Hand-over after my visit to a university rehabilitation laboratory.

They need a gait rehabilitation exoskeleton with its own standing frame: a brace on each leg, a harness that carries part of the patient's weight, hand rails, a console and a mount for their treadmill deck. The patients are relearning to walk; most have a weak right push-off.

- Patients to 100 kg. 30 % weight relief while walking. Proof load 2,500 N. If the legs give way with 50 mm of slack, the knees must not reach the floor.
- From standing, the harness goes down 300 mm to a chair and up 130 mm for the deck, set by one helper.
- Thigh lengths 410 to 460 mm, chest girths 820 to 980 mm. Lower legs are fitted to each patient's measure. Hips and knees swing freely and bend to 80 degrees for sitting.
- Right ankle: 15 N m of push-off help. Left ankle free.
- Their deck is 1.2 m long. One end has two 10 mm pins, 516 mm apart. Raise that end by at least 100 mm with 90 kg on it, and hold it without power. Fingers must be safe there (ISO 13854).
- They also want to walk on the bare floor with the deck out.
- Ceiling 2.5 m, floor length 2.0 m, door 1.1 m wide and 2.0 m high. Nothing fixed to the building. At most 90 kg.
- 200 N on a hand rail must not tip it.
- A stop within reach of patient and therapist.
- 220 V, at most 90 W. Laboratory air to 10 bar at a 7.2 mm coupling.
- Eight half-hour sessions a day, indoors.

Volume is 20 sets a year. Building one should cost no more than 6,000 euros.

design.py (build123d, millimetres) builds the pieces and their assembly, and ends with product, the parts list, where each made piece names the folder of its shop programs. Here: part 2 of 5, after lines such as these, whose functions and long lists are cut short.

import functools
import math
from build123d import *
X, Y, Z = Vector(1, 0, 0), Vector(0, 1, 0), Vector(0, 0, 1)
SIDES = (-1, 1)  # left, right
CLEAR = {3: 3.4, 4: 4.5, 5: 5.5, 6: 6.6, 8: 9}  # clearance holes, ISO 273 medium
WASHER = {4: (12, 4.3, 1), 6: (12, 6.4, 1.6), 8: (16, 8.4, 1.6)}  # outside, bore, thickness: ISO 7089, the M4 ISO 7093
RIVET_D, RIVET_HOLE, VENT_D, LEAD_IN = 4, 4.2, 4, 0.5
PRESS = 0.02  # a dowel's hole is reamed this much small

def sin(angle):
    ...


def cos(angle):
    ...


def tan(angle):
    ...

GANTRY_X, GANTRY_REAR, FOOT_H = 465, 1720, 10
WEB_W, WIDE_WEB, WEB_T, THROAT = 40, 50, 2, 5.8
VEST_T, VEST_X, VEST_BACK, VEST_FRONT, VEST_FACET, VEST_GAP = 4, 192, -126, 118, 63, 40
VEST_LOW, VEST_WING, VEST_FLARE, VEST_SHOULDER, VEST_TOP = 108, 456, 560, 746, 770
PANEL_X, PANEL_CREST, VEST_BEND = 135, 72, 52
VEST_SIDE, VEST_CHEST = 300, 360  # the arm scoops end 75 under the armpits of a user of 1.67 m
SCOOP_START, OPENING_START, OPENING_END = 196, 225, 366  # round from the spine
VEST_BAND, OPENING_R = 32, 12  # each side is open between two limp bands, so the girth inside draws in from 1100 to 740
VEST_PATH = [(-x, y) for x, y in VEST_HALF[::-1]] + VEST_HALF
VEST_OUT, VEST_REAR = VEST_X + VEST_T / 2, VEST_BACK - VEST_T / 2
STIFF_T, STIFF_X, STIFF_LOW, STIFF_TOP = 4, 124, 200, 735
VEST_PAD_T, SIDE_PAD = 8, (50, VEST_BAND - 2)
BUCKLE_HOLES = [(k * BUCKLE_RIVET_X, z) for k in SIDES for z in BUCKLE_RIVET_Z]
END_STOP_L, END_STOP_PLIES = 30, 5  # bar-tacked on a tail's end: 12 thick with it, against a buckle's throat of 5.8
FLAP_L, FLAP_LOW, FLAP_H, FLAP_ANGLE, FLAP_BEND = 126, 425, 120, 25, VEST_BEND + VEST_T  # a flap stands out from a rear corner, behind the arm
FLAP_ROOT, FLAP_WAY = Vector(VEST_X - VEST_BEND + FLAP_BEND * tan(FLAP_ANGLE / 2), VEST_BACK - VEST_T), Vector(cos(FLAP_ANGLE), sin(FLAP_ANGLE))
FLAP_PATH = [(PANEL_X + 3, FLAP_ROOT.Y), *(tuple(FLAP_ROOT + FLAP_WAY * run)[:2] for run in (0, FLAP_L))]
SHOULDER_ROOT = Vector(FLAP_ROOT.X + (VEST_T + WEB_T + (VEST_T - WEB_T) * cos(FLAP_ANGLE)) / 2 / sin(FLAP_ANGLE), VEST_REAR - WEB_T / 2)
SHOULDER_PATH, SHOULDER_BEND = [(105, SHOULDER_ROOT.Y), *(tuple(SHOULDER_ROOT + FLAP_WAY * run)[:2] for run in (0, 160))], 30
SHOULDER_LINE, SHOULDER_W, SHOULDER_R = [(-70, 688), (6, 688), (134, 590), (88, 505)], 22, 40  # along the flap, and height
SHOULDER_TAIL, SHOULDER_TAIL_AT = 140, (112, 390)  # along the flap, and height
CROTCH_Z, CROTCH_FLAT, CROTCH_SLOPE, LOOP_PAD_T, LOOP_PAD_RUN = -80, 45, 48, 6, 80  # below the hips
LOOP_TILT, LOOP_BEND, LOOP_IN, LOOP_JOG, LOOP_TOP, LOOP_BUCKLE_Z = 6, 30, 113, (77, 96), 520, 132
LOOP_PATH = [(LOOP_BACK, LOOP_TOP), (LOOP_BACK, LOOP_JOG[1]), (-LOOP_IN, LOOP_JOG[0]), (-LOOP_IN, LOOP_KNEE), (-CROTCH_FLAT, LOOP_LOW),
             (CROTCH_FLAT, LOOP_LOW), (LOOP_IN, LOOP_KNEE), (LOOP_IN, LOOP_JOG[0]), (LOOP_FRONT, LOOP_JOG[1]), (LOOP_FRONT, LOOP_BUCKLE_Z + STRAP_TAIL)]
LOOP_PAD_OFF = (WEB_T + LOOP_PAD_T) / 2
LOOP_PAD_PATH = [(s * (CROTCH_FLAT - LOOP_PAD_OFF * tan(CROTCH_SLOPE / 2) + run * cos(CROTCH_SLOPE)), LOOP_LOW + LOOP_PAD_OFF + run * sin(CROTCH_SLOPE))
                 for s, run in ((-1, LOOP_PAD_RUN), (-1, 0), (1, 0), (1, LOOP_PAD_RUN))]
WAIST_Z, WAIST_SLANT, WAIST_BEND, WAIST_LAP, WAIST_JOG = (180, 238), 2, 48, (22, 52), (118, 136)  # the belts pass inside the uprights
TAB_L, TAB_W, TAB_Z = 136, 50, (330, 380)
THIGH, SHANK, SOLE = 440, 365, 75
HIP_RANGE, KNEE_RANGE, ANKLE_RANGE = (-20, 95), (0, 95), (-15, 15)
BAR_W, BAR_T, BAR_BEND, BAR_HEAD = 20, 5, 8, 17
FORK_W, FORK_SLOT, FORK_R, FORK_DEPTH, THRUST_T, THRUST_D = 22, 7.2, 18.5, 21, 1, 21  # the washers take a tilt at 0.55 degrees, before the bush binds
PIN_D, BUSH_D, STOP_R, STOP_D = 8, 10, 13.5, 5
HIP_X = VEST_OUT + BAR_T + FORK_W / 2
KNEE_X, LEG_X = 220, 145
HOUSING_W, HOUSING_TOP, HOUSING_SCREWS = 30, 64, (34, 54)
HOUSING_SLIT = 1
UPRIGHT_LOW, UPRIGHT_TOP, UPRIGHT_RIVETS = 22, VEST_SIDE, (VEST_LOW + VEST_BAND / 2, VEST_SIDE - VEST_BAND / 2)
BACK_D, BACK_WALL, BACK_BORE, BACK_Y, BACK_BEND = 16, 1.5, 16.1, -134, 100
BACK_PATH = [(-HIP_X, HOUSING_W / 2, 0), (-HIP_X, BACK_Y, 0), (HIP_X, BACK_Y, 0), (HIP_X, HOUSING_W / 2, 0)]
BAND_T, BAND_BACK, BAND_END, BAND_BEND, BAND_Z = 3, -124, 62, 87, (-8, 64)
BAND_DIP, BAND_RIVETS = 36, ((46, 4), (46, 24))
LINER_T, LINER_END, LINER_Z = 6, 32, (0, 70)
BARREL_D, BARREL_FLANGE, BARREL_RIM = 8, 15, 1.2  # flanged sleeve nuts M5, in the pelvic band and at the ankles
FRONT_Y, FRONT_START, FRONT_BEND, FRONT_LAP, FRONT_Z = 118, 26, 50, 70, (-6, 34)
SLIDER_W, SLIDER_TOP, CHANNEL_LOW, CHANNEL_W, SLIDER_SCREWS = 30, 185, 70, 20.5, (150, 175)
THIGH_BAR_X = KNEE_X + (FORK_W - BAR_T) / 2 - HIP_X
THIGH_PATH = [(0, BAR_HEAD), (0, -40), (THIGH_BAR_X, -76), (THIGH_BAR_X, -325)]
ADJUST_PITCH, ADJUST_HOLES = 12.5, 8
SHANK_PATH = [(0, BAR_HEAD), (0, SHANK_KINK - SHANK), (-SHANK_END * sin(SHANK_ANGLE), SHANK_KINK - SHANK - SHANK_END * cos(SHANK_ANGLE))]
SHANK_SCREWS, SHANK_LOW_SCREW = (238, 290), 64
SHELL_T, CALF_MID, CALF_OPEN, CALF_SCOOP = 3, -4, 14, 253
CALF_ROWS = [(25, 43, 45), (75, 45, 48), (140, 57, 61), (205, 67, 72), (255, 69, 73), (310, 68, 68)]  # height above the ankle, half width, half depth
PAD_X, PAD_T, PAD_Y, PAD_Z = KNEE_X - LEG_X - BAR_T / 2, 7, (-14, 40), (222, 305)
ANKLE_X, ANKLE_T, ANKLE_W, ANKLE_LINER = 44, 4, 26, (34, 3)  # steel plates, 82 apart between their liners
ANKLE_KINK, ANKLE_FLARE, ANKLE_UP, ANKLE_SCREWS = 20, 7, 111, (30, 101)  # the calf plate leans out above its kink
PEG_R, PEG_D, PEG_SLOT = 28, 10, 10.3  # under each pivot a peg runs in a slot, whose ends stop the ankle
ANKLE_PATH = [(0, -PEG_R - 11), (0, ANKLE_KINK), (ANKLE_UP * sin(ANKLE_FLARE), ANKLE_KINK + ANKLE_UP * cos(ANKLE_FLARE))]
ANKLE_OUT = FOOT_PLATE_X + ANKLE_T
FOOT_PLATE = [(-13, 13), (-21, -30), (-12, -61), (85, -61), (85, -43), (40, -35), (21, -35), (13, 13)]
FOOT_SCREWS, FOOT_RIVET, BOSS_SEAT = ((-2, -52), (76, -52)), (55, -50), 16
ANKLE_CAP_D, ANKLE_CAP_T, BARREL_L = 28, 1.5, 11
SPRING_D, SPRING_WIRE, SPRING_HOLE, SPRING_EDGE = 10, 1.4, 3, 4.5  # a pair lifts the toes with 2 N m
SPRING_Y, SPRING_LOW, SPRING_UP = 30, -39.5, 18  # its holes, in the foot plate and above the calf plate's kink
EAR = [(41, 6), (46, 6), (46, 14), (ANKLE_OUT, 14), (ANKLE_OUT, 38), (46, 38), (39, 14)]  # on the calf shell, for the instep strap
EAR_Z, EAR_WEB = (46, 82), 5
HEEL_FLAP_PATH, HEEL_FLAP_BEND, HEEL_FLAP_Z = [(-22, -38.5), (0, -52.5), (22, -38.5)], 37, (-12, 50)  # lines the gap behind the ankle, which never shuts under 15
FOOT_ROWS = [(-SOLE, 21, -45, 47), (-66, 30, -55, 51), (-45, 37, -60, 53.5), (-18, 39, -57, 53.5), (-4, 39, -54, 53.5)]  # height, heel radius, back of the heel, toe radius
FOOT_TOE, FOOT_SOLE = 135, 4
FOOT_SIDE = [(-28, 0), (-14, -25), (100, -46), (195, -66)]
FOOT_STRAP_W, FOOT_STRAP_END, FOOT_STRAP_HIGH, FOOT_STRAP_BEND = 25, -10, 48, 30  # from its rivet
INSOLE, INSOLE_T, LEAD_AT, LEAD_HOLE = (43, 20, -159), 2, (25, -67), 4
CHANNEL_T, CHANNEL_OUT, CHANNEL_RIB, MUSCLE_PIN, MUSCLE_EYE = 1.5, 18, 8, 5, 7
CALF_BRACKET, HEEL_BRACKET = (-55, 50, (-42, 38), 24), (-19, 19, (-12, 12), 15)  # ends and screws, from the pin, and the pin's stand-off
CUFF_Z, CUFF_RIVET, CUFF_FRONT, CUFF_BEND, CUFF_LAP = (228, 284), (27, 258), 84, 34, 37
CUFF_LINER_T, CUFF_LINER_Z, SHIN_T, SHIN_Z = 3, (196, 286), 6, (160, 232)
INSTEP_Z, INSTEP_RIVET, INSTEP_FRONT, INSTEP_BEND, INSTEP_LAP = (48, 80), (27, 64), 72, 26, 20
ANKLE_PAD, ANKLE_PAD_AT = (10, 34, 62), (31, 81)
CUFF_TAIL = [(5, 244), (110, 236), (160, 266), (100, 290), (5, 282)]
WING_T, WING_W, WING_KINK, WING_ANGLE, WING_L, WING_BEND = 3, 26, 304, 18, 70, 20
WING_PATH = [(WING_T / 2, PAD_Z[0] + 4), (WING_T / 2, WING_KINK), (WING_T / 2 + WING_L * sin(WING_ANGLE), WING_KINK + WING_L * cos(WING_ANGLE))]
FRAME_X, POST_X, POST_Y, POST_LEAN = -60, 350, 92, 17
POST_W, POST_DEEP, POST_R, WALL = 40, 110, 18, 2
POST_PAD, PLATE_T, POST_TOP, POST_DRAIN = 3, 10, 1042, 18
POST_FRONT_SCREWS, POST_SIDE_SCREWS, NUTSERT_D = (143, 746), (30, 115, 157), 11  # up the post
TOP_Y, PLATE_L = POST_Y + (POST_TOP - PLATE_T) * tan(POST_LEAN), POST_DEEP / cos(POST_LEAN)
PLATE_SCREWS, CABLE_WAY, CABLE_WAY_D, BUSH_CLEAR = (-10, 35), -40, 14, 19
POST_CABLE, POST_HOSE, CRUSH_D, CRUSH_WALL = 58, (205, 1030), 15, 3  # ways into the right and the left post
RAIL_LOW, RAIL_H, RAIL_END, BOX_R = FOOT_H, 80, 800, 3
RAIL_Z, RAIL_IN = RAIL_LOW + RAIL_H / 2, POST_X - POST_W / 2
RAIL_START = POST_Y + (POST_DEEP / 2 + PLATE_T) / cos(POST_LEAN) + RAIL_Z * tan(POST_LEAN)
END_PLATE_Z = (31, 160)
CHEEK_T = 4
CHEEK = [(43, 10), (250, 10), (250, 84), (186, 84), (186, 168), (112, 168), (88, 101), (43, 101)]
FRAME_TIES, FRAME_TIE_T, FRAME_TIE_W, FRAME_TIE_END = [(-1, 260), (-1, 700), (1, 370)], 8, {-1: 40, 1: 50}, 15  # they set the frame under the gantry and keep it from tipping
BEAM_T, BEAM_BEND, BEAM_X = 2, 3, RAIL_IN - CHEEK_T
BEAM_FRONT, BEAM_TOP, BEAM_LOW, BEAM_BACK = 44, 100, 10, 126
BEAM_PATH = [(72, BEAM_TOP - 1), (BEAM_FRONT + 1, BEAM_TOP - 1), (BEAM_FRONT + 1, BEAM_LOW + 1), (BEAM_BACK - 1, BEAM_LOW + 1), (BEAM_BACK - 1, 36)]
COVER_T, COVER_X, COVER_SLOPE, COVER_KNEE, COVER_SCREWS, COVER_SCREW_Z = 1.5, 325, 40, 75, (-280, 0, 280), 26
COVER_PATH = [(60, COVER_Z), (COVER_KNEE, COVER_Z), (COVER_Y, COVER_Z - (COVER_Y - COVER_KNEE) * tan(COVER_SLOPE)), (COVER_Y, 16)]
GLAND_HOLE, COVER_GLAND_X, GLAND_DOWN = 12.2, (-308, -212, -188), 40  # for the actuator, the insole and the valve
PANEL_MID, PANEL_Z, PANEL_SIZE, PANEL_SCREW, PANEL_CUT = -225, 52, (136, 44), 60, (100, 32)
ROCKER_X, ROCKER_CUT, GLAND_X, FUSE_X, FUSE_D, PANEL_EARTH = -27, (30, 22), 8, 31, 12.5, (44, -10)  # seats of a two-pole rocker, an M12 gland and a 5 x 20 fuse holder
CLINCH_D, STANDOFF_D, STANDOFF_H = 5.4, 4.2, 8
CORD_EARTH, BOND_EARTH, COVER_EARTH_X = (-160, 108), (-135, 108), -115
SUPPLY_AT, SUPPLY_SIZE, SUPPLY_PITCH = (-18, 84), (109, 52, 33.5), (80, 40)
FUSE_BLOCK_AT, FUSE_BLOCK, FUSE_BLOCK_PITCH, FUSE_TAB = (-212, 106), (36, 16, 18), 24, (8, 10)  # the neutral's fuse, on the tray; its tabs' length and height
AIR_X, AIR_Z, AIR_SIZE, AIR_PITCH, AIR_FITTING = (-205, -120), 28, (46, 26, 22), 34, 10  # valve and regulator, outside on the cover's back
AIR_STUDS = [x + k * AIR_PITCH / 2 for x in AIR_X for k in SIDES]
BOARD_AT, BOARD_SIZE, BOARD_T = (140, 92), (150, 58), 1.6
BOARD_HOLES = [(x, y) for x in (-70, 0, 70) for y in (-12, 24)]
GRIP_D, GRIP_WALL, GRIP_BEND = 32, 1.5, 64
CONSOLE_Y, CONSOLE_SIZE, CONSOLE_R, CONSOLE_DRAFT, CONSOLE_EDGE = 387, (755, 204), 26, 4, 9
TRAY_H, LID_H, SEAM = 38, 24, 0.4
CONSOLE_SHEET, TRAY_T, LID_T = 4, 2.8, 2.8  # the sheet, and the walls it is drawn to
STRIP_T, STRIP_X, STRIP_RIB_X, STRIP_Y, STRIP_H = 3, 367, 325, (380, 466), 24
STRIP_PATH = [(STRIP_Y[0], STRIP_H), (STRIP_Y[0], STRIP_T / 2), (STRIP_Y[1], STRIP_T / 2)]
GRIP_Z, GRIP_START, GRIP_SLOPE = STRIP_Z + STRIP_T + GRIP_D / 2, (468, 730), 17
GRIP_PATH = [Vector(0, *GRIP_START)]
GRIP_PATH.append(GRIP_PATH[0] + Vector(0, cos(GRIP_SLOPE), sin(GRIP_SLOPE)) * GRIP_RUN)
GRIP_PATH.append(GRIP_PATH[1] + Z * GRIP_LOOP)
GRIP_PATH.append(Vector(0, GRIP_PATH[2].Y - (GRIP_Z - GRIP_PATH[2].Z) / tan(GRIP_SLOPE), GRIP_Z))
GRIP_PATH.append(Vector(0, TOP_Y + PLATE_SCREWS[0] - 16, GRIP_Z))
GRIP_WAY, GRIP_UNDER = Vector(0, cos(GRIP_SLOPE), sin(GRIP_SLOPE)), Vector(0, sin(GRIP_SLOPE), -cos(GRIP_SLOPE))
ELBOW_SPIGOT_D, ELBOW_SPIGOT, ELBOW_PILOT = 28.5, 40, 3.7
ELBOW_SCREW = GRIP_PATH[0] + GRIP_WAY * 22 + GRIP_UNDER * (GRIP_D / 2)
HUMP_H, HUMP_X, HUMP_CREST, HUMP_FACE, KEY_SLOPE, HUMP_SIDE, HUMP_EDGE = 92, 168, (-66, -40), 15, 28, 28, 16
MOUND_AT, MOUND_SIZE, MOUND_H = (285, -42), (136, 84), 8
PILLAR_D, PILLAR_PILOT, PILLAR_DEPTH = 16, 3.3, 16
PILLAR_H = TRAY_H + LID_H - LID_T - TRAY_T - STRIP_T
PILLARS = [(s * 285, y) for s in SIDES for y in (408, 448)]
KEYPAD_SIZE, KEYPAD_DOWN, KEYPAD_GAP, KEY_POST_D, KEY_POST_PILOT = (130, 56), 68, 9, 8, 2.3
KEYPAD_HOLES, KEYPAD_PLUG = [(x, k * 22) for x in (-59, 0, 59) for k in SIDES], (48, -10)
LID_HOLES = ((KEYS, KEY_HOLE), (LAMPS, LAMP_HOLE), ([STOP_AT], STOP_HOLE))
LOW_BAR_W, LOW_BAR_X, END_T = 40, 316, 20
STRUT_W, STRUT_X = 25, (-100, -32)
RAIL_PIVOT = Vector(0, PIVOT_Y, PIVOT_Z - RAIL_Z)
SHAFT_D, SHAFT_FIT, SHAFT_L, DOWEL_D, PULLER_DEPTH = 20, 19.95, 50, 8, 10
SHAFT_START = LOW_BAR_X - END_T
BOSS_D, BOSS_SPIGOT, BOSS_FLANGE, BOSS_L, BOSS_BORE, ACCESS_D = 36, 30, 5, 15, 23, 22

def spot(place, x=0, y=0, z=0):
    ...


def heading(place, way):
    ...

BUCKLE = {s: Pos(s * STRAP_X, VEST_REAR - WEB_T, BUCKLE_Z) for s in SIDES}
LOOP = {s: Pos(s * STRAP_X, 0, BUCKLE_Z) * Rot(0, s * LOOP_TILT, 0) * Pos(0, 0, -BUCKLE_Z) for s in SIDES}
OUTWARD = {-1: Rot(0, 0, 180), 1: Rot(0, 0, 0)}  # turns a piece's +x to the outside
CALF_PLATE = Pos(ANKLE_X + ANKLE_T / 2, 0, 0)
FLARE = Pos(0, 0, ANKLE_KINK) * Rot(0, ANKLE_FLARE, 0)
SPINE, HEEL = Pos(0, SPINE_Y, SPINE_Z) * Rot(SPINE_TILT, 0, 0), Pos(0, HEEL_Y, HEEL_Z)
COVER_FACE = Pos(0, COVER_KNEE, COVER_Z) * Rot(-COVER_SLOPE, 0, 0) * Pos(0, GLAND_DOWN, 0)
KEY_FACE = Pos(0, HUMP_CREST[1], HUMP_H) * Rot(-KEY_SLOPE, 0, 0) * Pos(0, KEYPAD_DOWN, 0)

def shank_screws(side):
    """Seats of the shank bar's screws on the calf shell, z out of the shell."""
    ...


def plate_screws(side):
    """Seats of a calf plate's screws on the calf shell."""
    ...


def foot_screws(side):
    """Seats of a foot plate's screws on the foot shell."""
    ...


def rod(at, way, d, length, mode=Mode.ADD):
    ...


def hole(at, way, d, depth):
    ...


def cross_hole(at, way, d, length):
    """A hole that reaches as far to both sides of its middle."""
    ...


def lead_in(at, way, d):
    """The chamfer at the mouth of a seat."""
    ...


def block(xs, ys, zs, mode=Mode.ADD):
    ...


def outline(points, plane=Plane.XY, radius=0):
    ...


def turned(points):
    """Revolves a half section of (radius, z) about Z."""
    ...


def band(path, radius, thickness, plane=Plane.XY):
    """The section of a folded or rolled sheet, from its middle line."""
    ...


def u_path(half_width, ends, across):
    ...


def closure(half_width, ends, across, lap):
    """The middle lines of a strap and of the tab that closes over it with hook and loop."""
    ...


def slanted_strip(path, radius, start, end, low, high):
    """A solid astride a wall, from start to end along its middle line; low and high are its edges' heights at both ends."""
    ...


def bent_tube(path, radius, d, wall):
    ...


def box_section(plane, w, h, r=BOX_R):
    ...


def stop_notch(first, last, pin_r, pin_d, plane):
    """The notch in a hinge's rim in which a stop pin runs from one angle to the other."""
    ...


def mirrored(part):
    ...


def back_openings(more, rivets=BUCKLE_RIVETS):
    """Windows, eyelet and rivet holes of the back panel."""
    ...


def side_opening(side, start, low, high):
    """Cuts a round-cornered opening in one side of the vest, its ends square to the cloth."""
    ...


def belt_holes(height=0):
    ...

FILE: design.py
def make_vest():
    """Padded back panel and two front panels in one. Only the bands between them are riveted to the uprights, so the belts draw the panels in on the trunk."""
    arc = math.pi / 2 * VEST_BEND
    with BuildPart() as piece:
        extrude(band(VEST_PATH, VEST_BEND, VEST_T, Plane.XY.offset(VEST_LOW)), VEST_TOP - VEST_LOW, dir=Z)
        block((-2 * VEST_X, 2 * VEST_X), (VEST_BACK + VEST_BEND + 10, 2 * VEST_FRONT), (VEST_CHEST, 2 * VEST_TOP), Mode.SUBTRACT)
        for s in SIDES:
            corner = [(0, VEST_BACK), (s * VEST_X, VEST_BACK), (s * VEST_X, VEST_FRONT)]
            add(slanted_strip(corner, VEST_BEND, PANEL_X, VEST_X - VEST_BEND + arc + 12, (VEST_FLARE, VEST_WING), (2 * VEST_TOP, 2 * VEST_TOP)), mode=Mode.SUBTRACT)
            shoulder = [(PANEL_CREST - 12, VEST_TOP + 4), (PANEL_CREST + 8, VEST_SHOULDER + 10), (PANEL_X - 10, VEST_SHOULDER), (PANEL_X + 2, VEST_SHOULDER - 22), (PANEL_X + 2, VEST_TOP + 4)]
            extrude(outline([(s * x, z) for x, z in shoulder], Plane.XZ), 2 * VEST_X, dir=-Y, mode=Mode.SUBTRACT)
            side_opening(s, SCOOP_START, VEST_SIDE, VEST_TOP)
            side_opening(s, OPENING_START, VEST_LOW + VEST_BAND, VEST_SIDE - VEST_BAND)
        extrude(back_openings(0), 2 * VEST_X, dir=-Y, mode=Mode.SUBTRACT)
        for z in UPRIGHT_RIVETS:
            cross_hole((0, 0, z), X, RIVET_HOLE, 3 * VEST_X)
        for z in WAIST_Z:
            belt_holes(z)
    return piece.part


def back_board(thickness, openings):
    with BuildPart() as piece:
        with BuildSketch(Plane.XZ):
            with Locations((0, (STIFF_LOW + STIFF_TOP) / 2)):
                RectangleRounded(2 * STIFF_X, STIFF_TOP - STIFF_LOW, 25)
        extrude(amount=-thickness)
        extrude(openings, thickness, dir=Y, mode=Mode.SUBTRACT)
    return piece.part


def make_back_stiffener():
    return back_board(STIFF_T, back_openings(2))


def make_back_pad():
    """Covers the stiffener and the heads of the buckles' rivets."""
    return back_board(VEST_PAD_T, back_openings(0, rivets=[]))


def make_side_pad():
    """Covers the head of an upright's rivet."""
    with BuildPart() as piece:
        with BuildSketch(Plane.YZ):
            RectangleRounded(*SIDE_PAD, 12)
        extrude(amount=VEST_PAD_T / 2, both=True)
    return piece.part


def make_chest_flap():
    with BuildPart() as piece:
        extrude(band(FLAP_PATH, FLAP_BEND, VEST_T), FLAP_H / 2, both=True)
        fillet(piece.faces().sort_by(Axis.X)[-1].edges().group_by(SortBy.LENGTH)[0], 12)
    return piece.part


@functools.cache
def make_right_shoulder_strap():
    face = Plane(SHOULDER_ROOT, x_dir=FLAP_WAY, z_dir=FLAP_WAY.cross(Z))
    with BuildPart() as piece:
        extrude(band(SHOULDER_PATH, SHOULDER_BEND, WEB_T), VEST_TOP, dir=Z)
        extrude(band(SHOULDER_LINE, SHOULDER_R, SHOULDER_W, face), FLAP_L, both=True, mode=Mode.INTERSECT)
    return piece.part


def make_left_shoulder_strap():
    return mirrored(make_right_shoulder_strap())


def make_shoulder_tail():
    """The left shoulder strap's free end hangs under its flap."""
    with BuildPart() as piece:
        with BuildSketch():
            RectangleRounded(SHOULDER_W, SHOULDER_TAIL, 2)
        extrude(amount=WEB_T)
    return piece.part


@functools.cache
def make_right_leg_loop():
    """Load webbing from the rear strap and its buckle, down through the crotch and up to a buckle on the vest's front."""
    with BuildPart() as piece:
        extrude(band(LOOP_PATH, LOOP_BEND, WEB_T, Plane.YZ), WIDE_WEB / 2, both=True)
        for x, z in BUCKLE_HOLES:
            hole(spot(LOOP[1].inverse() * BUCKLE[1], x, 0, z), Y, RIVET_HOLE, WEB_T)
    return piece.part


def make_left_leg_loop():
    return mirrored(make_right_leg_loop())


@functools.cache
def make_loop_stop():
    """One ply of a leg loop's end stop."""
    with BuildPart() as piece:
        with BuildSketch():
            RectangleRounded(WIDE_WEB, END_STOP_L, 3)
        extrude(amount=WEB_T)
    return piece.part


def make_loop_pad():
    with BuildPart() as piece:
        extrude(band(LOOP_PAD_PATH, LOOP_BEND - LOOP_PAD_OFF, LOOP_PAD_T, Plane.YZ), WIDE_WEB / 2, both=True)
    return piece.part


def make_belt_tab():
    with BuildPart() as piece:
        with BuildSketch():
            RectangleRounded(TAB_L, TAB_W, 6)
        extrude(amount=WEB_T)
    return piece.part


# ---- Pelvic section
def fork_end():
    """The slot, pivot and stop pin of a hip or knee fork; the screw comes in from +x."""
    block((-FORK_SLOT / 2, FORK_SLOT / 2), (-2 * FORK_R, 2 * FORK_R), (-2 * FORK_R, FORK_DEPTH), Mode.SUBTRACT)
    hole((0, 0, 0), X, PIN_D, FORK_W)
    hole((0, 0, 0), -X, 6, FORK_W)
    cross_hole((0, 0, STOP_R), X, STOP_D - PRESS, 2 * FORK_W)
    for z, d in ((0, PIN_D), (STOP_R, STOP_D)):
        lead_in((FORK_W / 2, 0, z), -X, d)


def fork_side(width, top):
    with BuildSketch(Plane.YZ) as sketch:
        with Locations((0, top / 2)):
            RectangleRounded(width, top, 5)
        Circle(FORK_R)
        fillet(sketch.vertices().filter_by_position(Axis.Y, 6, FORK_R), 12)
    return sketch.sketch


@functools.cache
def make_hip_housing():
    """Slit down to its seat, so that both screws clamp it on the back tube; the lower one also passes through the tube."""
    with BuildPart() as piece:
        extrude(fork_side(HOUSING_W, HOUSING_TOP), FORK_W / 2, both=True)
        fork_end()
        cross_hole((0, 0, HOUSING_SCREWS[0]), Y, BACK_BORE, 2 * HOUSING_W)
        for s in SIDES:
            lead_in((0, s * HOUSING_W / 2, HOUSING_SCREWS[0]), Y * -s, BACK_BORE)
        block((-HOUSING_SLIT / 2, HOUSING_SLIT / 2), (-HOUSING_W, HOUSING_W), (HOUSING_SCREWS[0], HOUSING_TOP), Mode.SUBTRACT)
        for z in HOUSING_SCREWS:
            cross_hole((0, 0, z), X, CLEAR[5], 2 * FORK_W)
    return piece.part


def make_back_tube():
    with BuildPart() as piece:
        add(bent_tube(BACK_PATH, BACK_BEND, BACK_D, BACK_WALL))
        cross_hole((0, 0, 0), X, CLEAR[5], 3 * HIP_X)
    return piece.part


def make_trunk_upright():
    with BuildPart() as piece:
        with BuildSketch(Plane.YZ):
            with Locations((0, (UPRIGHT_LOW + UPRIGHT_TOP) / 2)):
                SlotOverall(UPRIGHT_TOP - UPRIGHT_LOW, BAR_W, rotation=90)
        extrude(amount=BAR_T / 2, both=True)
        for heights, d in ((HOUSING_SCREWS, 5), (UPRIGHT_RIVETS, RIVET_HOLE)):  # the housing's screws are tapped M5
            for z in heights:
                cross_hole((0, 0, z), X, d, BAR_T)
    return piece.part


BAND_PATH = u_path(VEST_OUT - BAND_T / 2, BAND_END, BAND_BACK + BAND_T / 2)
LINER_PATH, LINER_BEND = u_path(VEST_OUT - BAND_T - LINER_T / 2, LINER_END, BAND_BACK + BAND_T + LINER_T / 2), BAND_BEND - (BAND_T + LINER_T) / 2
FRONT_PATH, FRONT_TAB_PATH = closure(VEST_OUT + WEB_T / 2, FRONT_START, FRONT_Y, FRONT_LAP)


def rolled_band(path, radius, thickness, heights, holes=()):
    """An upright band; holes are (y, z, diameter) through its sides."""
    with BuildPart() as piece:
        extrude(band(path, radius, thickness, Plane.XY.offset(heights[0])), heights[1] - heights[0], dir=Z)
        for y, z, d in holes:
            cross_hole((0, y, z), X, d, 3 * VEST_X)
    return piece.part


def riveted_strap(path, radius, heights, *rivets):
    return rolled_band(path, radius, WEB_T, heights, [(y, z, RIVET_HOLE) for y, z in rivets])


def make_pelvic_band():
    """Its top edge dips across the back, so that the liner alone meets the small of the back."""
    flat, top = BAND_PATH[-1][0] - BAND_BEND, BAND_Z[1] + 20
    with BuildPart() as piece:
        add(rolled_band(BAND_PATH, BAND_BEND, BAND_T, BAND_Z, [*((0, z, BARREL_D + 0.2) for z in HOUSING_SCREWS), *((y, z, RIVET_HOLE) for y, z in BAND_RIVETS)]))
        block((-flat + 5, flat - 5), (2 * BAND_BACK, 0), (BAND_DIP, top), Mode.SUBTRACT)
        for s in SIDES:
            corner = [(0, BAND_PATH[1][1]), *((s * x, y) for x, y in BAND_PATH[2:])]
            add(slanted_strip(corner, BAND_BEND, flat - 10, flat + math.pi / 2 * BAND_BEND + 10, (BAND_DIP - 0.5, BAND_Z[1] + 2), (top, top)), mode=Mode.SUBTRACT)
    return piece.part


def make_pelvic_liner():
    return rolled_band(LINER_PATH, LINER_BEND, LINER_T, LINER_Z)


def make_pelvic_strap():
    return riveted_strap(FRONT_PATH, FRONT_BEND, FRONT_Z, *BAND_RIVETS)


def make_pelvic_tab():
    return riveted_strap(FRONT_TAB_PATH, FRONT_BEND, FRONT_Z, *BAND_RIVETS)


# ---- Legs
def brace_bar(path, travel):
    """A bent flat bar with a hinge head; travel is that of the fork's stop pin, from straight up toward the back."""
    end, last = Vector(path[-1][0], 0, path[-1][1]), Vector(path[-1][0] - path[-2][0], 0, path[-1][1] - path[-2][1]).normalized()
    with BuildPart() as piece:
        extrude(band(path, BAR_BEND + BAR_T / 2, BAR_T, Plane.XZ), BAR_W / 2, both=True)
        block((-BAR_T, BAR_T), (-BAR_W, BAR_W), (0, 2 * BAR_HEAD), Mode.SUBTRACT)
        rod((-BAR_T / 2, 0, 0), X, 2 * BAR_HEAD, BAR_T)
        with BuildSketch(Plane(end, x_dir=Y, z_dir=Y.cross(last))):
            Rectangle(2 * BAR_W, BAR_W)
            with Locations((0, -BAR_W / 2)):
                RectangleRounded(BAR_W, BAR_W, 6, mode=Mode.SUBTRACT)
            with Locations((0, -BAR_W + 4)):
                Rectangle(3 * BAR_W, BAR_W, mode=Mode.SUBTRACT)
        extrude(amount=BAR_T, both=True, mode=Mode.SUBTRACT)
        extrude(stop_notch(90 + travel[0], 90 + travel[1], STOP_R, STOP_D, Plane.YZ), BAR_T, both=True, mode=Mode.SUBTRACT)
        cross_hole((0, 0, 0), X, BUSH_D, BAR_T)
        lead_in((BAR_T / 2, 0, 0), -X, BUSH_D)
    return piece.part


@functools.cache
def make_right_thigh_bar():
    with BuildPart() as piece:
        add(brace_bar(THIGH_PATH, (-HIP_RANGE[1], -HIP_RANGE[0])))
        for k in range(ADJUST_HOLES):
            cross_hole((THIGH_BAR_X, 0, SLIDER_SCREWS[0] - THIGH + (k - 2) * ADJUST_PITCH), X, CLEAR[5], BAR_T)
    return piece.part


def make_left_thigh_bar():
    return mirrored(make_right_thigh_bar())


@functools.cache
def make_knee_fork():
    """The black lower thigh: a channel for the thigh bar above, the knee's fork below."""
    with BuildPart() as piece:
        extrude(fork_side(SLIDER_W, SLIDER_TOP), FORK_W / 2, both=True)
        fork_end()
        with BuildSketch(Plane.YZ.offset(FORK_W / 2)):
            with Locations((0, SLIDER_TOP)):
                SlotOverall(2 * (SLIDER_TOP - CHANNEL_LOW), CHANNEL_W, rotation=90)
        extrude(amount=-BAR_T, mode=Mode.SUBTRACT)
        for z in SLIDER_SCREWS:
            cross_hole((0, 0, z), X, 5, FORK_W)
    return piece.part


@functools.cache
def make_right_shank_bar():
    with BuildPart() as piece:
        add(brace_bar(SHANK_PATH, KNEE_RANGE))
        for seat in shank_screws(1):
            seat = Pos(LEG_X - KNEE_X, 0, -SHANK) * seat
            cross_hole(seat.position, heading(seat, Z), CLEAR[5], 3 * BAR_T)
    return piece.part


def make_left_shank_bar():
    return mirrored(make_right_shank_bar())


@functools.cache
def washer_of(outer, bore, thickness):
    with BuildPart() as piece:
        rod((0, 0, 0), Z, outer, thickness)
        hole((0, 0, 0), Z, bore, thickness)
    return piece.part


def make_thrust_washer():
    return washer_of(THRUST_D, PIN_D + 0.3, THRUST_T)


def make_ankle_washer():
    return washer_of(ANKLE_W, BARREL_D + 0.3, THRUST_T)


def make_ankle_cap():
    return washer_of(ANKLE_CAP_D, BARREL_D + 0.3, ANKLE_CAP_T)


def make_ankle_liner():
    with BuildPart() as piece:
        rod((0, 0, 0), Z, *ANKLE_LINER)
    return piece.part


@functools.cache
def make_right_calf_plate():
    with BuildPart() as piece:
        extrude(band(ANKLE_PATH, BAR_BEND + ANKLE_T / 2, ANKLE_T, Plane.XZ), ANKLE_W / 2, both=True)
        corners = piece.edges().filter_by(lambda edge: abs(edge.length - ANKLE_T) < 0.01).sort_by(Axis.Z)
        fillet(corners[:2] + corners[-2:], 8)
        with BuildSketch(Plane(spot(FLARE, z=SPRING_UP), x_dir=Y, z_dir=heading(FLARE, X))):
            SlotCenterPoint((SPRING_Y / 2, 0), (SPRING_Y, 0), 2 * SPRING_EDGE)
        extrude(amount=ANKLE_T / 2, both=True)
        cross_hole(spot(FLARE, 0, SPRING_Y, SPRING_UP), heading(FLARE, X), SPRING_HOLE, 2 * ANKLE_T)
        for z, d in ((0, BARREL_D - PRESS), (-PEG_R, PEG_D + 0.1)):
            cross_hole((0, 0, z), X, d, ANKLE_T)
        lead_in((-ANKLE_T / 2, 0, 0), X, BARREL_D)
        for z in ANKLE_SCREWS:
            cross_hole(spot(FLARE, z=z), heading(FLARE, X), CLEAR[5], 2 * ANKLE_T)
    return piece.part


@functools.cache
def make_left_calf_plate():
    return mirrored(make_right_calf_plate())


def make_ankle_peg():
    with BuildPart() as piece:
        rod((0, 0, 0), Z, PEG_D, ANKLE_OUT - ANKLE_X)
        chamfer(piece.edges().sort_by(Axis.Z)[-1], LEAD_IN)
    return piece.part


@functools.cache
def make_foot_plate():
    slack = math.degrees((PEG_SLOT - PEG_D) / 2 / PEG_R)
    first, last = 270 - ANKLE_RANGE[1] + slack, 270 - ANKLE_RANGE[0] - slack
    with BuildPart() as piece:
        extrude(outline(FOOT_PLATE, Plane.YZ.offset(-ANKLE_T / 2), [11, 20, 8, 8, 8, 20, 4, 11]), ANKLE_T, dir=X)
        with BuildSketch(Plane.YZ):
            with BuildLine() as arc:
                CenterArc((0, 0), PEG_R, first, last - first)
            SlotArc(arc.wire(), PEG_SLOT)
        extrude(amount=ANKLE_T, both=True, mode=Mode.SUBTRACT)
        for (y, z), d in (((0, 0), BUSH_D), *((at, CLEAR[5]) for at in FOOT_SCREWS), (FOOT_RIVET, RIVET_HOLE), ((SPRING_Y, SPRING_LOW), SPRING_HOLE)):
            cross_hole((0, y, z), X, d, ANKLE_T)
        lead_in((ANKLE_T / 2, 0, 0), -X, BUSH_D)
    return piece.part


@functools.cache
def make_heel_flap():
    return rolled_band(HEEL_FLAP_PATH, HEEL_FLAP_BEND, WEB_T, HEEL_FLAP_Z)


def calf_form(wall):
    with BuildPart() as form:
        for z, half_width, half_depth in CALF_ROWS:
            with BuildSketch(Plane((0, CALF_MID, z), x_dir=Y, z_dir=Z)):
                Ellipse(half_depth - wall, half_width - wall)
        loft()
    return form.part


@functools.cache
def make_calf_shell():
    """The same shell serves both legs: the bar goes on the outer pads, the knee wing on the inner."""
    top = CALF_ROWS[-1][0]
    with BuildPart() as piece:
        add(calf_form(0))
        add(calf_form(SHELL_T), mode=Mode.SUBTRACT)
        block((-100, 100), (CALF_OPEN, 100), (0, 2 * top), Mode.SUBTRACT)
        scoop = [(-64, top + 10), (-56, CALF_SCOOP + 6), (0, CALF_SCOOP - 2), (56, CALF_SCOOP + 6), (64, top + 10)]
        extrude(outline(scoop, Plane.XZ, [0, 22, 200, 22, 0]), 100, dir=-Y, mode=Mode.SUBTRACT)
        with Locations(SPINE):
            block((-CHANNEL_OUT / 2 - 1, CHANNEL_OUT / 2 + 1), (0, PAD_T), (CALF_BRACKET[0], CALF_BRACKET[1] + 2))
        for z in CALF_BRACKET[2]:
            hole(spot(SPINE, z=z), heading(SPINE, Y), 5, 2 * PAD_T)
        for s in SIDES:
            pad = [(y, z) for y, z in ((PAD_Y[0], PAD_Z[0]), (PAD_Y[1], PAD_Z[0]), (PAD_Y[1], PAD_Z[1]), (PAD_Y[0], PAD_Z[1]))]
            extrude(outline(pad, Plane.YZ.offset(s * PAD_X), 8), PAD_T, dir=X * -s)
            low = shank_screws(s)[-1]
            rod(low.position, heading(low, -Z), BOSS_SEAT, PAD_T)
            with Locations(OUTWARD[s] * CALF_PLATE * FLARE):
                block((-ANKLE_T / 2 - PAD_T, -ANKLE_T / 2), (-ANKLE_W / 2, ANKLE_W / 2), (ANKLE_SCREWS[0] - 12, ANKLE_UP))
            extrude(outline([(s * x, y) for x, y in EAR], Plane.XY.offset(EAR_Z[0])), EAR_Z[1] - EAR_Z[0], dir=Z)
            for seat in shank_screws(s) + plate_screws(s):
                hole(seat.position, heading(seat, -Z), 6, 2 * PAD_T)
        add(make_heel_flap(), mode=Mode.SUBTRACT)
        cross_hole((0, *INSTEP_RIVET), X, 2 * RIVET_D, 2 * (ANKLE_OUT - EAR_WEB))  # sinks the rivets' heads
        for y, z in (INSTEP_RIVET, CUFF_RIVET):
            cross_hole((0, y, z), X, RIVET_HOLE, 3 * PAD_X)
    return piece.part


def foot_form(rows, wall):
    with BuildPart() as form:
        for z, heel, back, toe in rows:
            with BuildSketch(Plane.XY.offset(z)):
                with Locations((0, FOOT_TOE)):
                    add(foot_plan(toe - wall, heel - wall, back + heel - FOOT_TOE))
        loft()
    return form.part


def foot_plan(toe, heel, back):
    with BuildSketch() as plan:
        with BuildLine():
            turn = math.degrees(math.asin((toe - heel) / -back))
            a, b = (toe * cos(turn), -toe * sin(turn)), (heel * cos(turn), back - heel * sin(turn))
            ThreePointArc(a, (0, toe), (-a[0], a[1]))
            Line((-a[0], a[1]), (-b[0], b[1]))
            ThreePointArc((-b[0], b[1]), (0, back - heel), b)
            Line(b, a)
        make_face()
    return plan.sketch


@functools.cache
def make_foot_shell():
    inner = [(FOOT_ROWS[0][0] + FOOT_SOLE, FOOT_ROWS[0][1] + 4, FOOT_ROWS[0][2] - 4, FOOT_ROWS[0][3] + 1), *FOOT_ROWS[1:]]
    with BuildPart() as piece:
        add(foot_form(FOOT_ROWS, 0))
        for seat in foot_screws(-1) + foot_screws(1):
            rod(seat.position, heading(seat, -Z), BOSS_SEAT, 20)
        add(foot_form(inner, SHELL_T + 0.5), mode=Mode.SUBTRACT)
        extrude(outline([*FOOT_SIDE, (FOOT_SIDE[-1][0], FOOT_SIDE[0][1])], Plane.YZ, [0, 20, 80, 0, 0]), 60, both=True, mode=Mode.SUBTRACT)
        for seat in foot_screws(-1) + foot_screws(1):
            hole(seat.position, heading(seat, -Z), 6, 8)
        hole((0, *LEAD_AT), X, LEAD_HOLE, ANKLE_OUT)
        with Locations(HEEL):
            block((-CHANNEL_OUT / 2 - 1, CHANNEL_OUT / 2 + 1), (0, PAD_T + 1), (HEEL_BRACKET[0] - 1, HEEL_BRACKET[1] + 1))
        for z in HEEL_BRACKET[2]:
            hole(spot(HEEL, z=z), Y, 5, 2 * PAD_T)
    return piece.part


def channel_path(stand_off):
    return u_path((CHANNEL_OUT - CHANNEL_T) / 2, -stand_off - MUSCLE_EYE, -CHANNEL_T / 2)


def muscle_bracket(low, high, screws, stand_off):
    """A channel whose ribs rise to two eyes for the air muscle's pin."""
    with BuildPart() as piece:
        extrude(band(channel_path(stand_off), 1.5 * CHANNEL_T, CHANNEL_T, Plane.XY.offset(low)), high - low, dir=Z)
        with BuildSketch(Plane.YZ):
            with Locations((-CHANNEL_RIB / 2, (low + high) / 2)):
                Rectangle(CHANNEL_RIB, high - low)
            with Locations(((-stand_off - CHANNEL_RIB / 2) / 2, 0)):
                Rectangle(stand_off - CHANNEL_RIB / 2, 2 * MUSCLE_EYE - 1)
            with Locations((-stand_off, 0)):
                Circle(MUSCLE_EYE - 0.5)
        extrude(amount=CHANNEL_OUT, both=True, mode=Mode.INTERSECT)
        cross_hole((0, -stand_off, 0), X, MUSCLE_PIN + 0.1, 2 * CHANNEL_OUT)
        for z in screws:
            hole((0, 0, z), -Y, CLEAR[4], CHANNEL_T)
    return piece.part


@functools.cache
def make_calf_bracket():
    return muscle_bracket(*CALF_BRACKET)


@functools.cache
def make_heel_bracket():
    return muscle_bracket(*HEEL_BRACKET)


CUFF_X = PAD_X + WEB_T / 2
CUFF_PATH, CUFF_TAB_PATH = closure(CUFF_X, CUFF_RIVET[0] - 12, CUFF_FRONT, CUFF_LAP)
CUFF_LINER_OFF, SHIN_OFF = (WEB_T + CUFF_LINER_T) / 2, CUFF_LINER_T + (WEB_T + SHIN_T) / 2
CUFF_LINER_PATH = u_path(CUFF_X - CUFF_LINER_OFF, PAD_Y[1] + 2, CUFF_FRONT - CUFF_LINER_OFF)
SHIN_PATH = u_path(CUFF_X - SHIN_OFF, PAD_Y[1] + 4, CUFF_FRONT - SHIN_OFF)
INSTEP_X = ANKLE_OUT + WEB_T / 2
INSTEP_PATH, INSTEP_TAB_PATH = closure(INSTEP_X, INSTEP_RIVET[0] - 12, INSTEP_FRONT, INSTEP_LAP)
FOOT_STRAP_PATH, FOOT_TAB_PATH = closure(INSTEP_X, FOOT_STRAP_END, FOOT_STRAP_HIGH, INSTEP_LAP)


@functools.cache
def make_cuff_strap():
    return riveted_strap(CUFF_PATH, CUFF_BEND, CUFF_Z, CUFF_RIVET)


@functools.cache
def make_cuff_tab():
    return riveted_strap(CUFF_TAB_PATH, CUFF_BEND, CUFF_Z, CUFF_RIVET)


@functools.cache
def make_cuff_liner():
    return rolled_band(CUFF_LINER_PATH, CUFF_BEND - CUFF_LINER_OFF, CUFF_LINER_T, CUFF_LINER_Z)


@functools.cache
def make_shin_pad():
    return rolled_band(SHIN_PATH, CUFF_BEND - SHIN_OFF, SHIN_T, SHIN_Z)


@functools.cache
def make_instep_strap():
    return riveted_strap(INSTEP_PATH, INSTEP_BEND, INSTEP_Z, INSTEP_RIVET)


@functools.cache
def make_instep_tab():
    return riveted_strap(INSTEP_TAB_PATH, INSTEP_BEND, INSTEP_Z, INSTEP_RIVET)


@functools.cache
def make_foot_strap():
    return riveted_strap(FOOT_STRAP_PATH, FOOT_STRAP_BEND, (-FOOT_STRAP_W / 2, FOOT_STRAP_W / 2), (0, 0))


@functools.cache
def make_foot_tab():
    return riveted_strap(FOOT_TAB_PATH, FOOT_STRAP_BEND, (-FOOT_STRAP_W / 2, FOOT_STRAP_W / 2), (0, 0))


def make_ankle_pad():
    with BuildPart() as piece:
        with BuildSketch(Plane.YZ):
            RectangleRounded(*ANKLE_PAD[1:], 12)
        extrude(amount=ANKLE_PAD[0] / 2, both=True)
    return piece.part


def make_cuff_tail():
    """The free end of the left cuff's closure."""
    with BuildPart() as piece:
        extrude(outline(CUFF_TAIL, Plane.XZ, 5), WEB_T, dir=Y)
    return piece.part


def make_knee_wing():
    with BuildPart() as piece:
        extrude(band(WING_PATH, WING_BEND, WING_T, Plane.XZ), WING_W / 2, both=True)
        for z in SHANK_SCREWS:
            hole((0, 0, z), X, CLEAR[5], WING_T)
    return piece.part

# ---- Treadmill frame
def rail(side):
    """A base rail about its own middle line; its front is cut to the lean of the post."""
    inward = X * -side
    with BuildPart() as piece:
        extrude(box_section(Plane.XZ.offset(-RAIL_END), POST_W, RAIL_H), RAIL_END - POST_Y, dir=-Y)
        split(bisect_by=Plane((0, RAIL_START, 0), z_dir=(0, cos(POST_LEAN), -sin(POST_LEAN))))
        hole(RAIL_PIVOT, inward, BOSS_SPIGOT, POST_W)
        hole(RAIL_PIVOT, -inward, ACCESS_D, POST_W)
    return piece.part


def make_left_rail():
    return rail(-1)


def make_right_rail():
    return rail(1)


def make_rail_plate():
    with BuildPart() as piece:
        low, high = END_PLATE_Z
        extrude(outline([(-POST_W / 2, low), (POST_W / 2, low), (POST_W / 2, high), (-POST_W / 2, high)], Plane.XZ, [2, 2, 10, 10]), PLATE_T, dir=Y)
        hole((0, 0, POST_FRONT_SCREWS[0]), Y, 8, PLATE_T)
    return piece.part


def up_the_post(distance):
    return POST_Y + distance * sin(POST_LEAN), distance * cos(POST_LEAN)


@functools.cache
def make_base_cheek():
    with BuildPart() as piece:
        extrude(outline(CHEEK, Plane.YZ, [2, 4, 4, 8, 12, 12, 8, 2]), CHEEK_T / 2, both=True)
        for distance in POST_SIDE_SCREWS:
            cross_hole((0, *up_the_post(distance)), X, CLEAR[8], CHEEK_T)
        cross_hole((0, *up_the_post(POST_CABLE)), X, BUSH_CLEAR, CHEEK_T)
    return piece.part


def frame_tie(side):
    """Welded under a rail, and screwed to the gantry's floor tube; about its screw."""
    reach, half = GANTRY_X - side * FRAME_X - RAIL_IN, FRAME_TIE_W[side] / 2
    with BuildPart() as piece:
        extrude(outline([(-reach, -half), (FRAME_TIE_END, -half), (FRAME_TIE_END, half), (-reach, half)], Plane.XY, [3, 10, 10, 3]), FRAME_TIE_T, dir=-Z)
        hole((0, 0, 0), -Z, 6, FRAME_TIE_T)
    return piece.part


def make_left_frame_tie():
    return frame_tie(-1)


def make_right_frame_tie():
    return frame_tie(1)


def make_pivot_boss():
    with BuildPart() as piece:
        spigot, bore = BOSS_SPIGOT / 2 - 0.05, BOSS_BORE / 2
        turned([(bore + 0.5, 0), (BOSS_D / 2, 0), (BOSS_D / 2, BOSS_FLANGE), (spigot, BOSS_FLANGE), (spigot, BOSS_L - 1), (spigot - 1, BOSS_L), (bore, BOSS_L), (bore, 0.5)])
    return piece.part


def grid(at, dx, dy=0):
    return sorted({(at[0] + i * dx / 2, at[1] + k * dy / 2) for i in SIDES for k in SIDES})


TRAY_SCREWS = grid(SUPPLY_AT, *SUPPLY_PITCH) + grid(FUSE_BLOCK_AT, FUSE_BLOCK_PITCH)
STANDOFFS = [(BOARD_AT[0] + x, BOARD_AT[1] + y) for x, y in BOARD_HOLES]


def make_front_member():
    """The front crossmember; its floor runs back as the tray for the electrics."""
    with BuildPart() as piece:
        extrude(band(BEAM_PATH, BEAM_BEND, BEAM_T, Plane.YZ), BEAM_X, both=True)
        with BuildSketch(Plane.XZ.offset(-BEAM_FRONT)):
            with Locations((PANEL_MID, PANEL_Z)):
                RectangleRounded(*PANEL_CUT, 3)
                with GridLocations(2 * PANEL_SCREW, 0, 2, 1):
                    Circle(CLINCH_D / 2)
        extrude(amount=-BEAM_T, mode=Mode.SUBTRACT)
        for x in COVER_SCREWS:
            hole((x, BEAM_BACK, COVER_SCREW_Z), -Y, CLINCH_D, BEAM_T)
        for spots, d in ((TRAY_SCREWS, CLEAR[3]), (STANDOFFS, STANDOFF_D), ([CORD_EARTH, BOND_EARTH], 4)):
            for x, y in spots:
                hole((x, y, BEAM_LOW), Z, d, BEAM_T)
    return piece.part


def make_electrics_cover():
    """Closed against drips; the supply's few watts of loss leave through the steel."""
    with BuildPart() as piece:
        extrude(band(COVER_PATH, 1.5 * COVER_T, COVER_T, Plane.YZ), COVER_X, both=True)
        for x in COVER_SCREWS:
            hole((x, BEAM_BACK, COVER_SCREW_Z), Y, CLEAR[4], COVER_T)
        for x in AIR_STUDS:
            hole((x, BEAM_BACK, AIR_Z), Y, 4, COVER_T)
        with BuildSketch(Plane(COVER_FACE)):
            for xs, d in ((COVER_GLAND_X, GLAND_HOLE), ([COVER_EARTH_X], 4)):
                with Locations([(x, 0) for x in xs]):
                    Circle(d / 2)
        extrude(amount=COVER_T, both=True, mode=Mode.SUBTRACT)
    return piece.part


def make_mains_plate():
    with BuildPart() as piece:
        with BuildSketch():
            RectangleRounded(*PANEL_SIZE, 4)
            with GridLocations(2 * PANEL_SCREW, 0, 2, 1):
                Circle(CLEAR[4] / 2, mode=Mode.SUBTRACT)
            with Locations((ROCKER_X, 0)):
                Rectangle(*ROCKER_CUT, mode=Mode.SUBTRACT)
            for at, d in (((GLAND_X, 0), GLAND_HOLE), ((FUSE_X, 0), FUSE_D), (PANEL_EARTH, 4)):
                with Locations(at):
                    Circle(d / 2, mode=Mode.SUBTRACT)
        extrude(amount=COVER_T)
    return piece.part


POST_WAYS = {-1: POST_HOSE, 1: (POST_CABLE,)}
POST_ENDS = ((POST_PAD + PLATE_T) / cos(POST_LEAN), (POST_TOP - PLATE_T) / cos(POST_LEAN))


def post(side):
    level = Vector(0, -sin(POST_LEAN), cos(POST_LEAN))
    with BuildPart() as piece:
        extrude(box_section(Plane.XY.offset(-POST_DEEP), POST_W, POST_DEEP, POST_R), POST_TOP + 3 * POST_DEEP)
        split(bisect_by=Plane((0, 0, POST_ENDS[0]), z_dir=level))
        split(bisect_by=Plane((0, 0, POST_ENDS[1]), z_dir=-level))
        for z in POST_FRONT_SCREWS:
            cross_hole((0, 0, z), Y, CRUSH_D, 2 * POST_DEEP)
        for z in POST_SIDE_SCREWS:
            hole((0, 0, z), X * -side, NUTSERT_D, POST_W)
        for z in POST_WAYS[side]:
            hole((0, 0, z), X * -side, CABLE_WAY_D, POST_W)
        if side > 0:
            hole((0, 0, POST_DRAIN), -Y, VENT_D, POST_DEEP)
    return piece.part


def make_left_post():
    return post(-1)


def make_right_post():
    return post(1)


def make_crush_sleeve():
    """Welded through a post, so that its bolt doesn't draw the walls together."""
    return washer_of(CRUSH_D, CRUSH_D - 2 * CRUSH_WALL, POST_DEEP)


def make_post_plate():
    with BuildPart() as piece:
        with BuildSketch():
            RectangleRounded(POST_W, PLATE_L, POST_R)
            with Locations([(0, y) for y in PLATE_SCREWS]):
                Circle(4, mode=Mode.SUBTRACT)
            with Locations((0, CABLE_WAY)):
                Circle(CABLE_WAY_D / 2, mode=Mode.SUBTRACT)
        extrude(amount=PLATE_T)
    return piece.part


def make_post_pad():
    with BuildPart() as piece:
        with BuildSketch():
            RectangleRounded(POST_W - 2, PLATE_L - 2, POST_R - 1)
        extrude(amount=POST_PAD)
    return piece.part


@functools.cache
def make_handrail():
    with BuildPart() as piece:
        add(bent_tube(GRIP_PATH, GRIP_BEND, GRIP_D, GRIP_WALL))
        for y in PLATE_SCREWS:
            cross_hole((0, TOP_Y + y, GRIP_Z), Z, CRUSH_D, 2 * GRIP_D)
        cross_hole(ELBOW_SCREW, GRIP_UNDER, CLEAR[5], GRIP_D / 2)
    return piece.part


def make_handrail_sleeve():
    return washer_of(CRUSH_D, CRUSH_D - 2 * CRUSH_WALL, GRIP_D)


ELBOW = Pos(0, POST_Y, 0) * Rot(-POST_LEAN, 0, 0) * Pos(0, POST_DEEP / 2, POST_FRONT_SCREWS[1])


@functools.cache
def make_handrail_elbow():
    """The black joint between a handrail's lower end and the round back of its post."""
    start, way = spot(ELBOW.inverse(), *GRIP_PATH[0]), heading(ELBOW.inverse(), GRIP_WAY)
    with BuildPart() as piece:
        for at, normal, high in (((0, -8, 0), Y, 24), (start * 0.45 - Z * 6, Y + way, 19), (start, way, GRIP_D / 2 + 1)):
            with BuildSketch(Plane(at, x_dir=X, z_dir=normal)):
                Ellipse(GRIP_D / 2 + 0.5, high)
        loft()
        with BuildSketch(Plane.XY):
            with Locations((0, -POST_DEEP / 2)):
                RectangleRounded(POST_W, POST_DEEP, POST_R)
        extrude(amount=GRIP_D, both=True, mode=Mode.SUBTRACT)
        rod(start, way, ELBOW_SPIGOT_D, ELBOW_SPIGOT)
        hole((0, 0, 0), -Y, CRUSH_D + 1, 10)
        hole((0, 0, 0), Y, 9, 16)
        hole(spot(ELBOW.inverse(), *ELBOW_SCREW), heading(ELBOW.inverse(), -GRIP_UNDER), ELBOW_PILOT, 20)
    return piece.part


# ---- Console
def console_slab(height, wall, skirt=0):
    """The rounded slab from the seam up (or down), less a wall; a forming tool has a skirt past the seam."""
    way, grow = math.copysign(1, height), skirt * tan(CONSOLE_DRAFT) - wall
    with BuildPart() as slab:
        with BuildSketch(Plane.XY.offset(-way * skirt)):
            RectangleRounded(CONSOLE_SIZE[0] + 2 * grow, CONSOLE_SIZE[1] + 2 * grow, CONSOLE_R + grow)
        extrude(amount=height + way * (skirt - wall), taper=CONSOLE_DRAFT)
        fillet(slab.edges().group_by(Axis.Z)[-1 if way > 0 else 0], CONSOLE_EDGE - wall)
    return slab.part


def console_hump(wall):
    low = 4
    fall = HUMP_H - low
    with BuildPart() as hump:
        with BuildSketch(Plane.YZ):
            Polygon((HUMP_CREST[0] - fall * tan(HUMP_FACE), low), (HUMP_CREST[1] + fall / tan(KEY_SLOPE), low), (HUMP_CREST[1], HUMP_H), (HUMP_CREST[0], HUMP_H), align=None)
            offset(amount=-wall, kind=Kind.INTERSECTION) if wall else None
        extrude(amount=2 * HUMP_X, both=True)
        for s in SIDES:
            split(bisect_by=Plane((s * HUMP_X, 0, HUMP_H), z_dir=(-s * cos(HUMP_SIDE), 0, -sin(HUMP_SIDE))).offset(wall))
        fillet([e for e in hump.edges() if e.center().Z > low + wall + 1], HUMP_EDGE - wall)
        split(bisect_by=Plane.XY.offset(LID_H - 4))
    return hump.part


@functools.cache
def lid_form(wall, skirt=0):
    with BuildPart() as form:
        add(console_slab(LID_H, wall, skirt))
        add(console_hump(wall))
        for s in SIDES:
            with BuildPart():
                with BuildSketch(Plane((s * MOUND_AT[0], MOUND_AT[1], LID_H - 6))):
                    RectangleRounded(MOUND_SIZE[0] - 3 * wall, MOUND_SIZE[1] - 3 * wall, 36 - 1.5 * wall)
                mound = extrude(amount=MOUND_H + 6 - wall, taper=45)
                fillet(mound.edges().group_by(Axis.Z)[-1], 10 - wall)
    return form.part


def make_console_lid():
    with BuildPart() as piece:
        add(lid_form(0))
        add(lid_form(LID_T), mode=Mode.SUBTRACT)
        split(bisect_by=Plane.XY.offset(SEAM))
        for spots, d in LID_HOLES:
            for x, y in spots:
                cross_hole(spot(KEY_FACE, x, y), heading(KEY_FACE, Z), d, 4 * LID_T)
    return piece.part


CONSOLE_BOLTS = [(s * POST_X, TOP_Y + y) for s in SIDES for y in PLATE_SCREWS]
TRAY_HOLES = ((CONSOLE_BOLTS, WASHER[8][0] + 1), (PILLARS, CLEAR[4]), ([(POST_X, TOP_Y + CABLE_WAY)], BUSH_CLEAR))
NOTCH_W, NOTCH_DEEP = GRIP_D + 2, TRAY_H - TRAY_T - STRIP_T + 1


def make_console_tray():
    with BuildPart() as piece:
        add(console_slab(-TRAY_H, 0))
        add(console_slab(-TRAY_H, TRAY_T), mode=Mode.SUBTRACT)
        for spots, d in TRAY_HOLES:
            for x, y in spots:
                hole((x, y - CONSOLE_Y, -TRAY_H), Z, d, 2 * TRAY_T)
        for s in SIDES:
            block((s * POST_X - NOTCH_W / 2, s * POST_X + NOTCH_W / 2), (CONSOLE_SIZE[1] / 2 - CONSOLE_R, CONSOLE_SIZE[1]), (-NOTCH_DEEP, 0), Mode.SUBTRACT)
    return piece.part


def make_console_beam():
    with BuildPart() as piece:
        extrude(band(STRIP_PATH, 1.5 * STRIP_T, STRIP_T, Plane.YZ), STRIP_X, both=True)
        for s in SIDES:
            block((s * STRIP_RIB_X, s * 2 * STRIP_X), (0, STRIP_Y[0] + 3 * STRIP_T), (0, 2 * STRIP_H), Mode.SUBTRACT)
        for spots, d in ((CONSOLE_BOLTS, CLEAR[8]), (PILLARS, CLEAR[4])):
            for x, y in spots:
                hole((x, y, 0), Z, d, STRIP_T)
    return piece.part


def make_console_pillar():
    with BuildPart() as piece:
        rod((0, 0, 0), Z, PILLAR_D, PILLAR_H)
        hole((0, 0, 0), Z, PILLAR_PILOT, PILLAR_DEPTH)
    return piece.part


def make_keypad_post():
    return washer_of(KEY_POST_D, KEY_POST_PILOT, KEYPAD_GAP)


def bare_board(size, holes):
    with BuildPart() as piece:
        with BuildSketch():
            Rectangle(*size)
            with Locations(holes):
                Circle(1.6, mode=Mode.SUBTRACT)
        extrude(amount=BOARD_T)
    return piece.part


def make_keypad_board():
    return bare_board(KEYPAD_SIZE, KEYPAD_HOLES)


def make_control_board():
    return bare_board(BOARD_SIZE, BOARD_HOLES)


# ---- Lifting frame
def make_lower_bar():
    with BuildPart() as piece:
        extrude(box_section(Plane.YZ, LOW_BAR_W, LOW_BAR_W), SHAFT_START, both=True)
        hole((0, 0, 0), -Y, NUTSERT_D, LOW_BAR_W)
        for x in STRUT_X:
            hole((x, 0, 0), Z, VENT_D, LOW_BAR_W)
    return piece.part


def make_bar_end():
    """A solid end for the lower bar, in which a shaft is pinned."""
    with BuildPart() as piece:
        with BuildSketch():
            RectangleRounded(LOW_BAR_W, LOW_BAR_W, BOX_R)
            Circle(SHAFT_D / 2, mode=Mode.SUBTRACT)
        extrude(amount=END_T / 2, both=True)
        cross_hole((0, 0, 0), Y, DOWEL_D - PRESS, LOW_BAR_W)
        lead_in((0, 0, END_T / 2), -Z, SHAFT_D)
    return piece.part
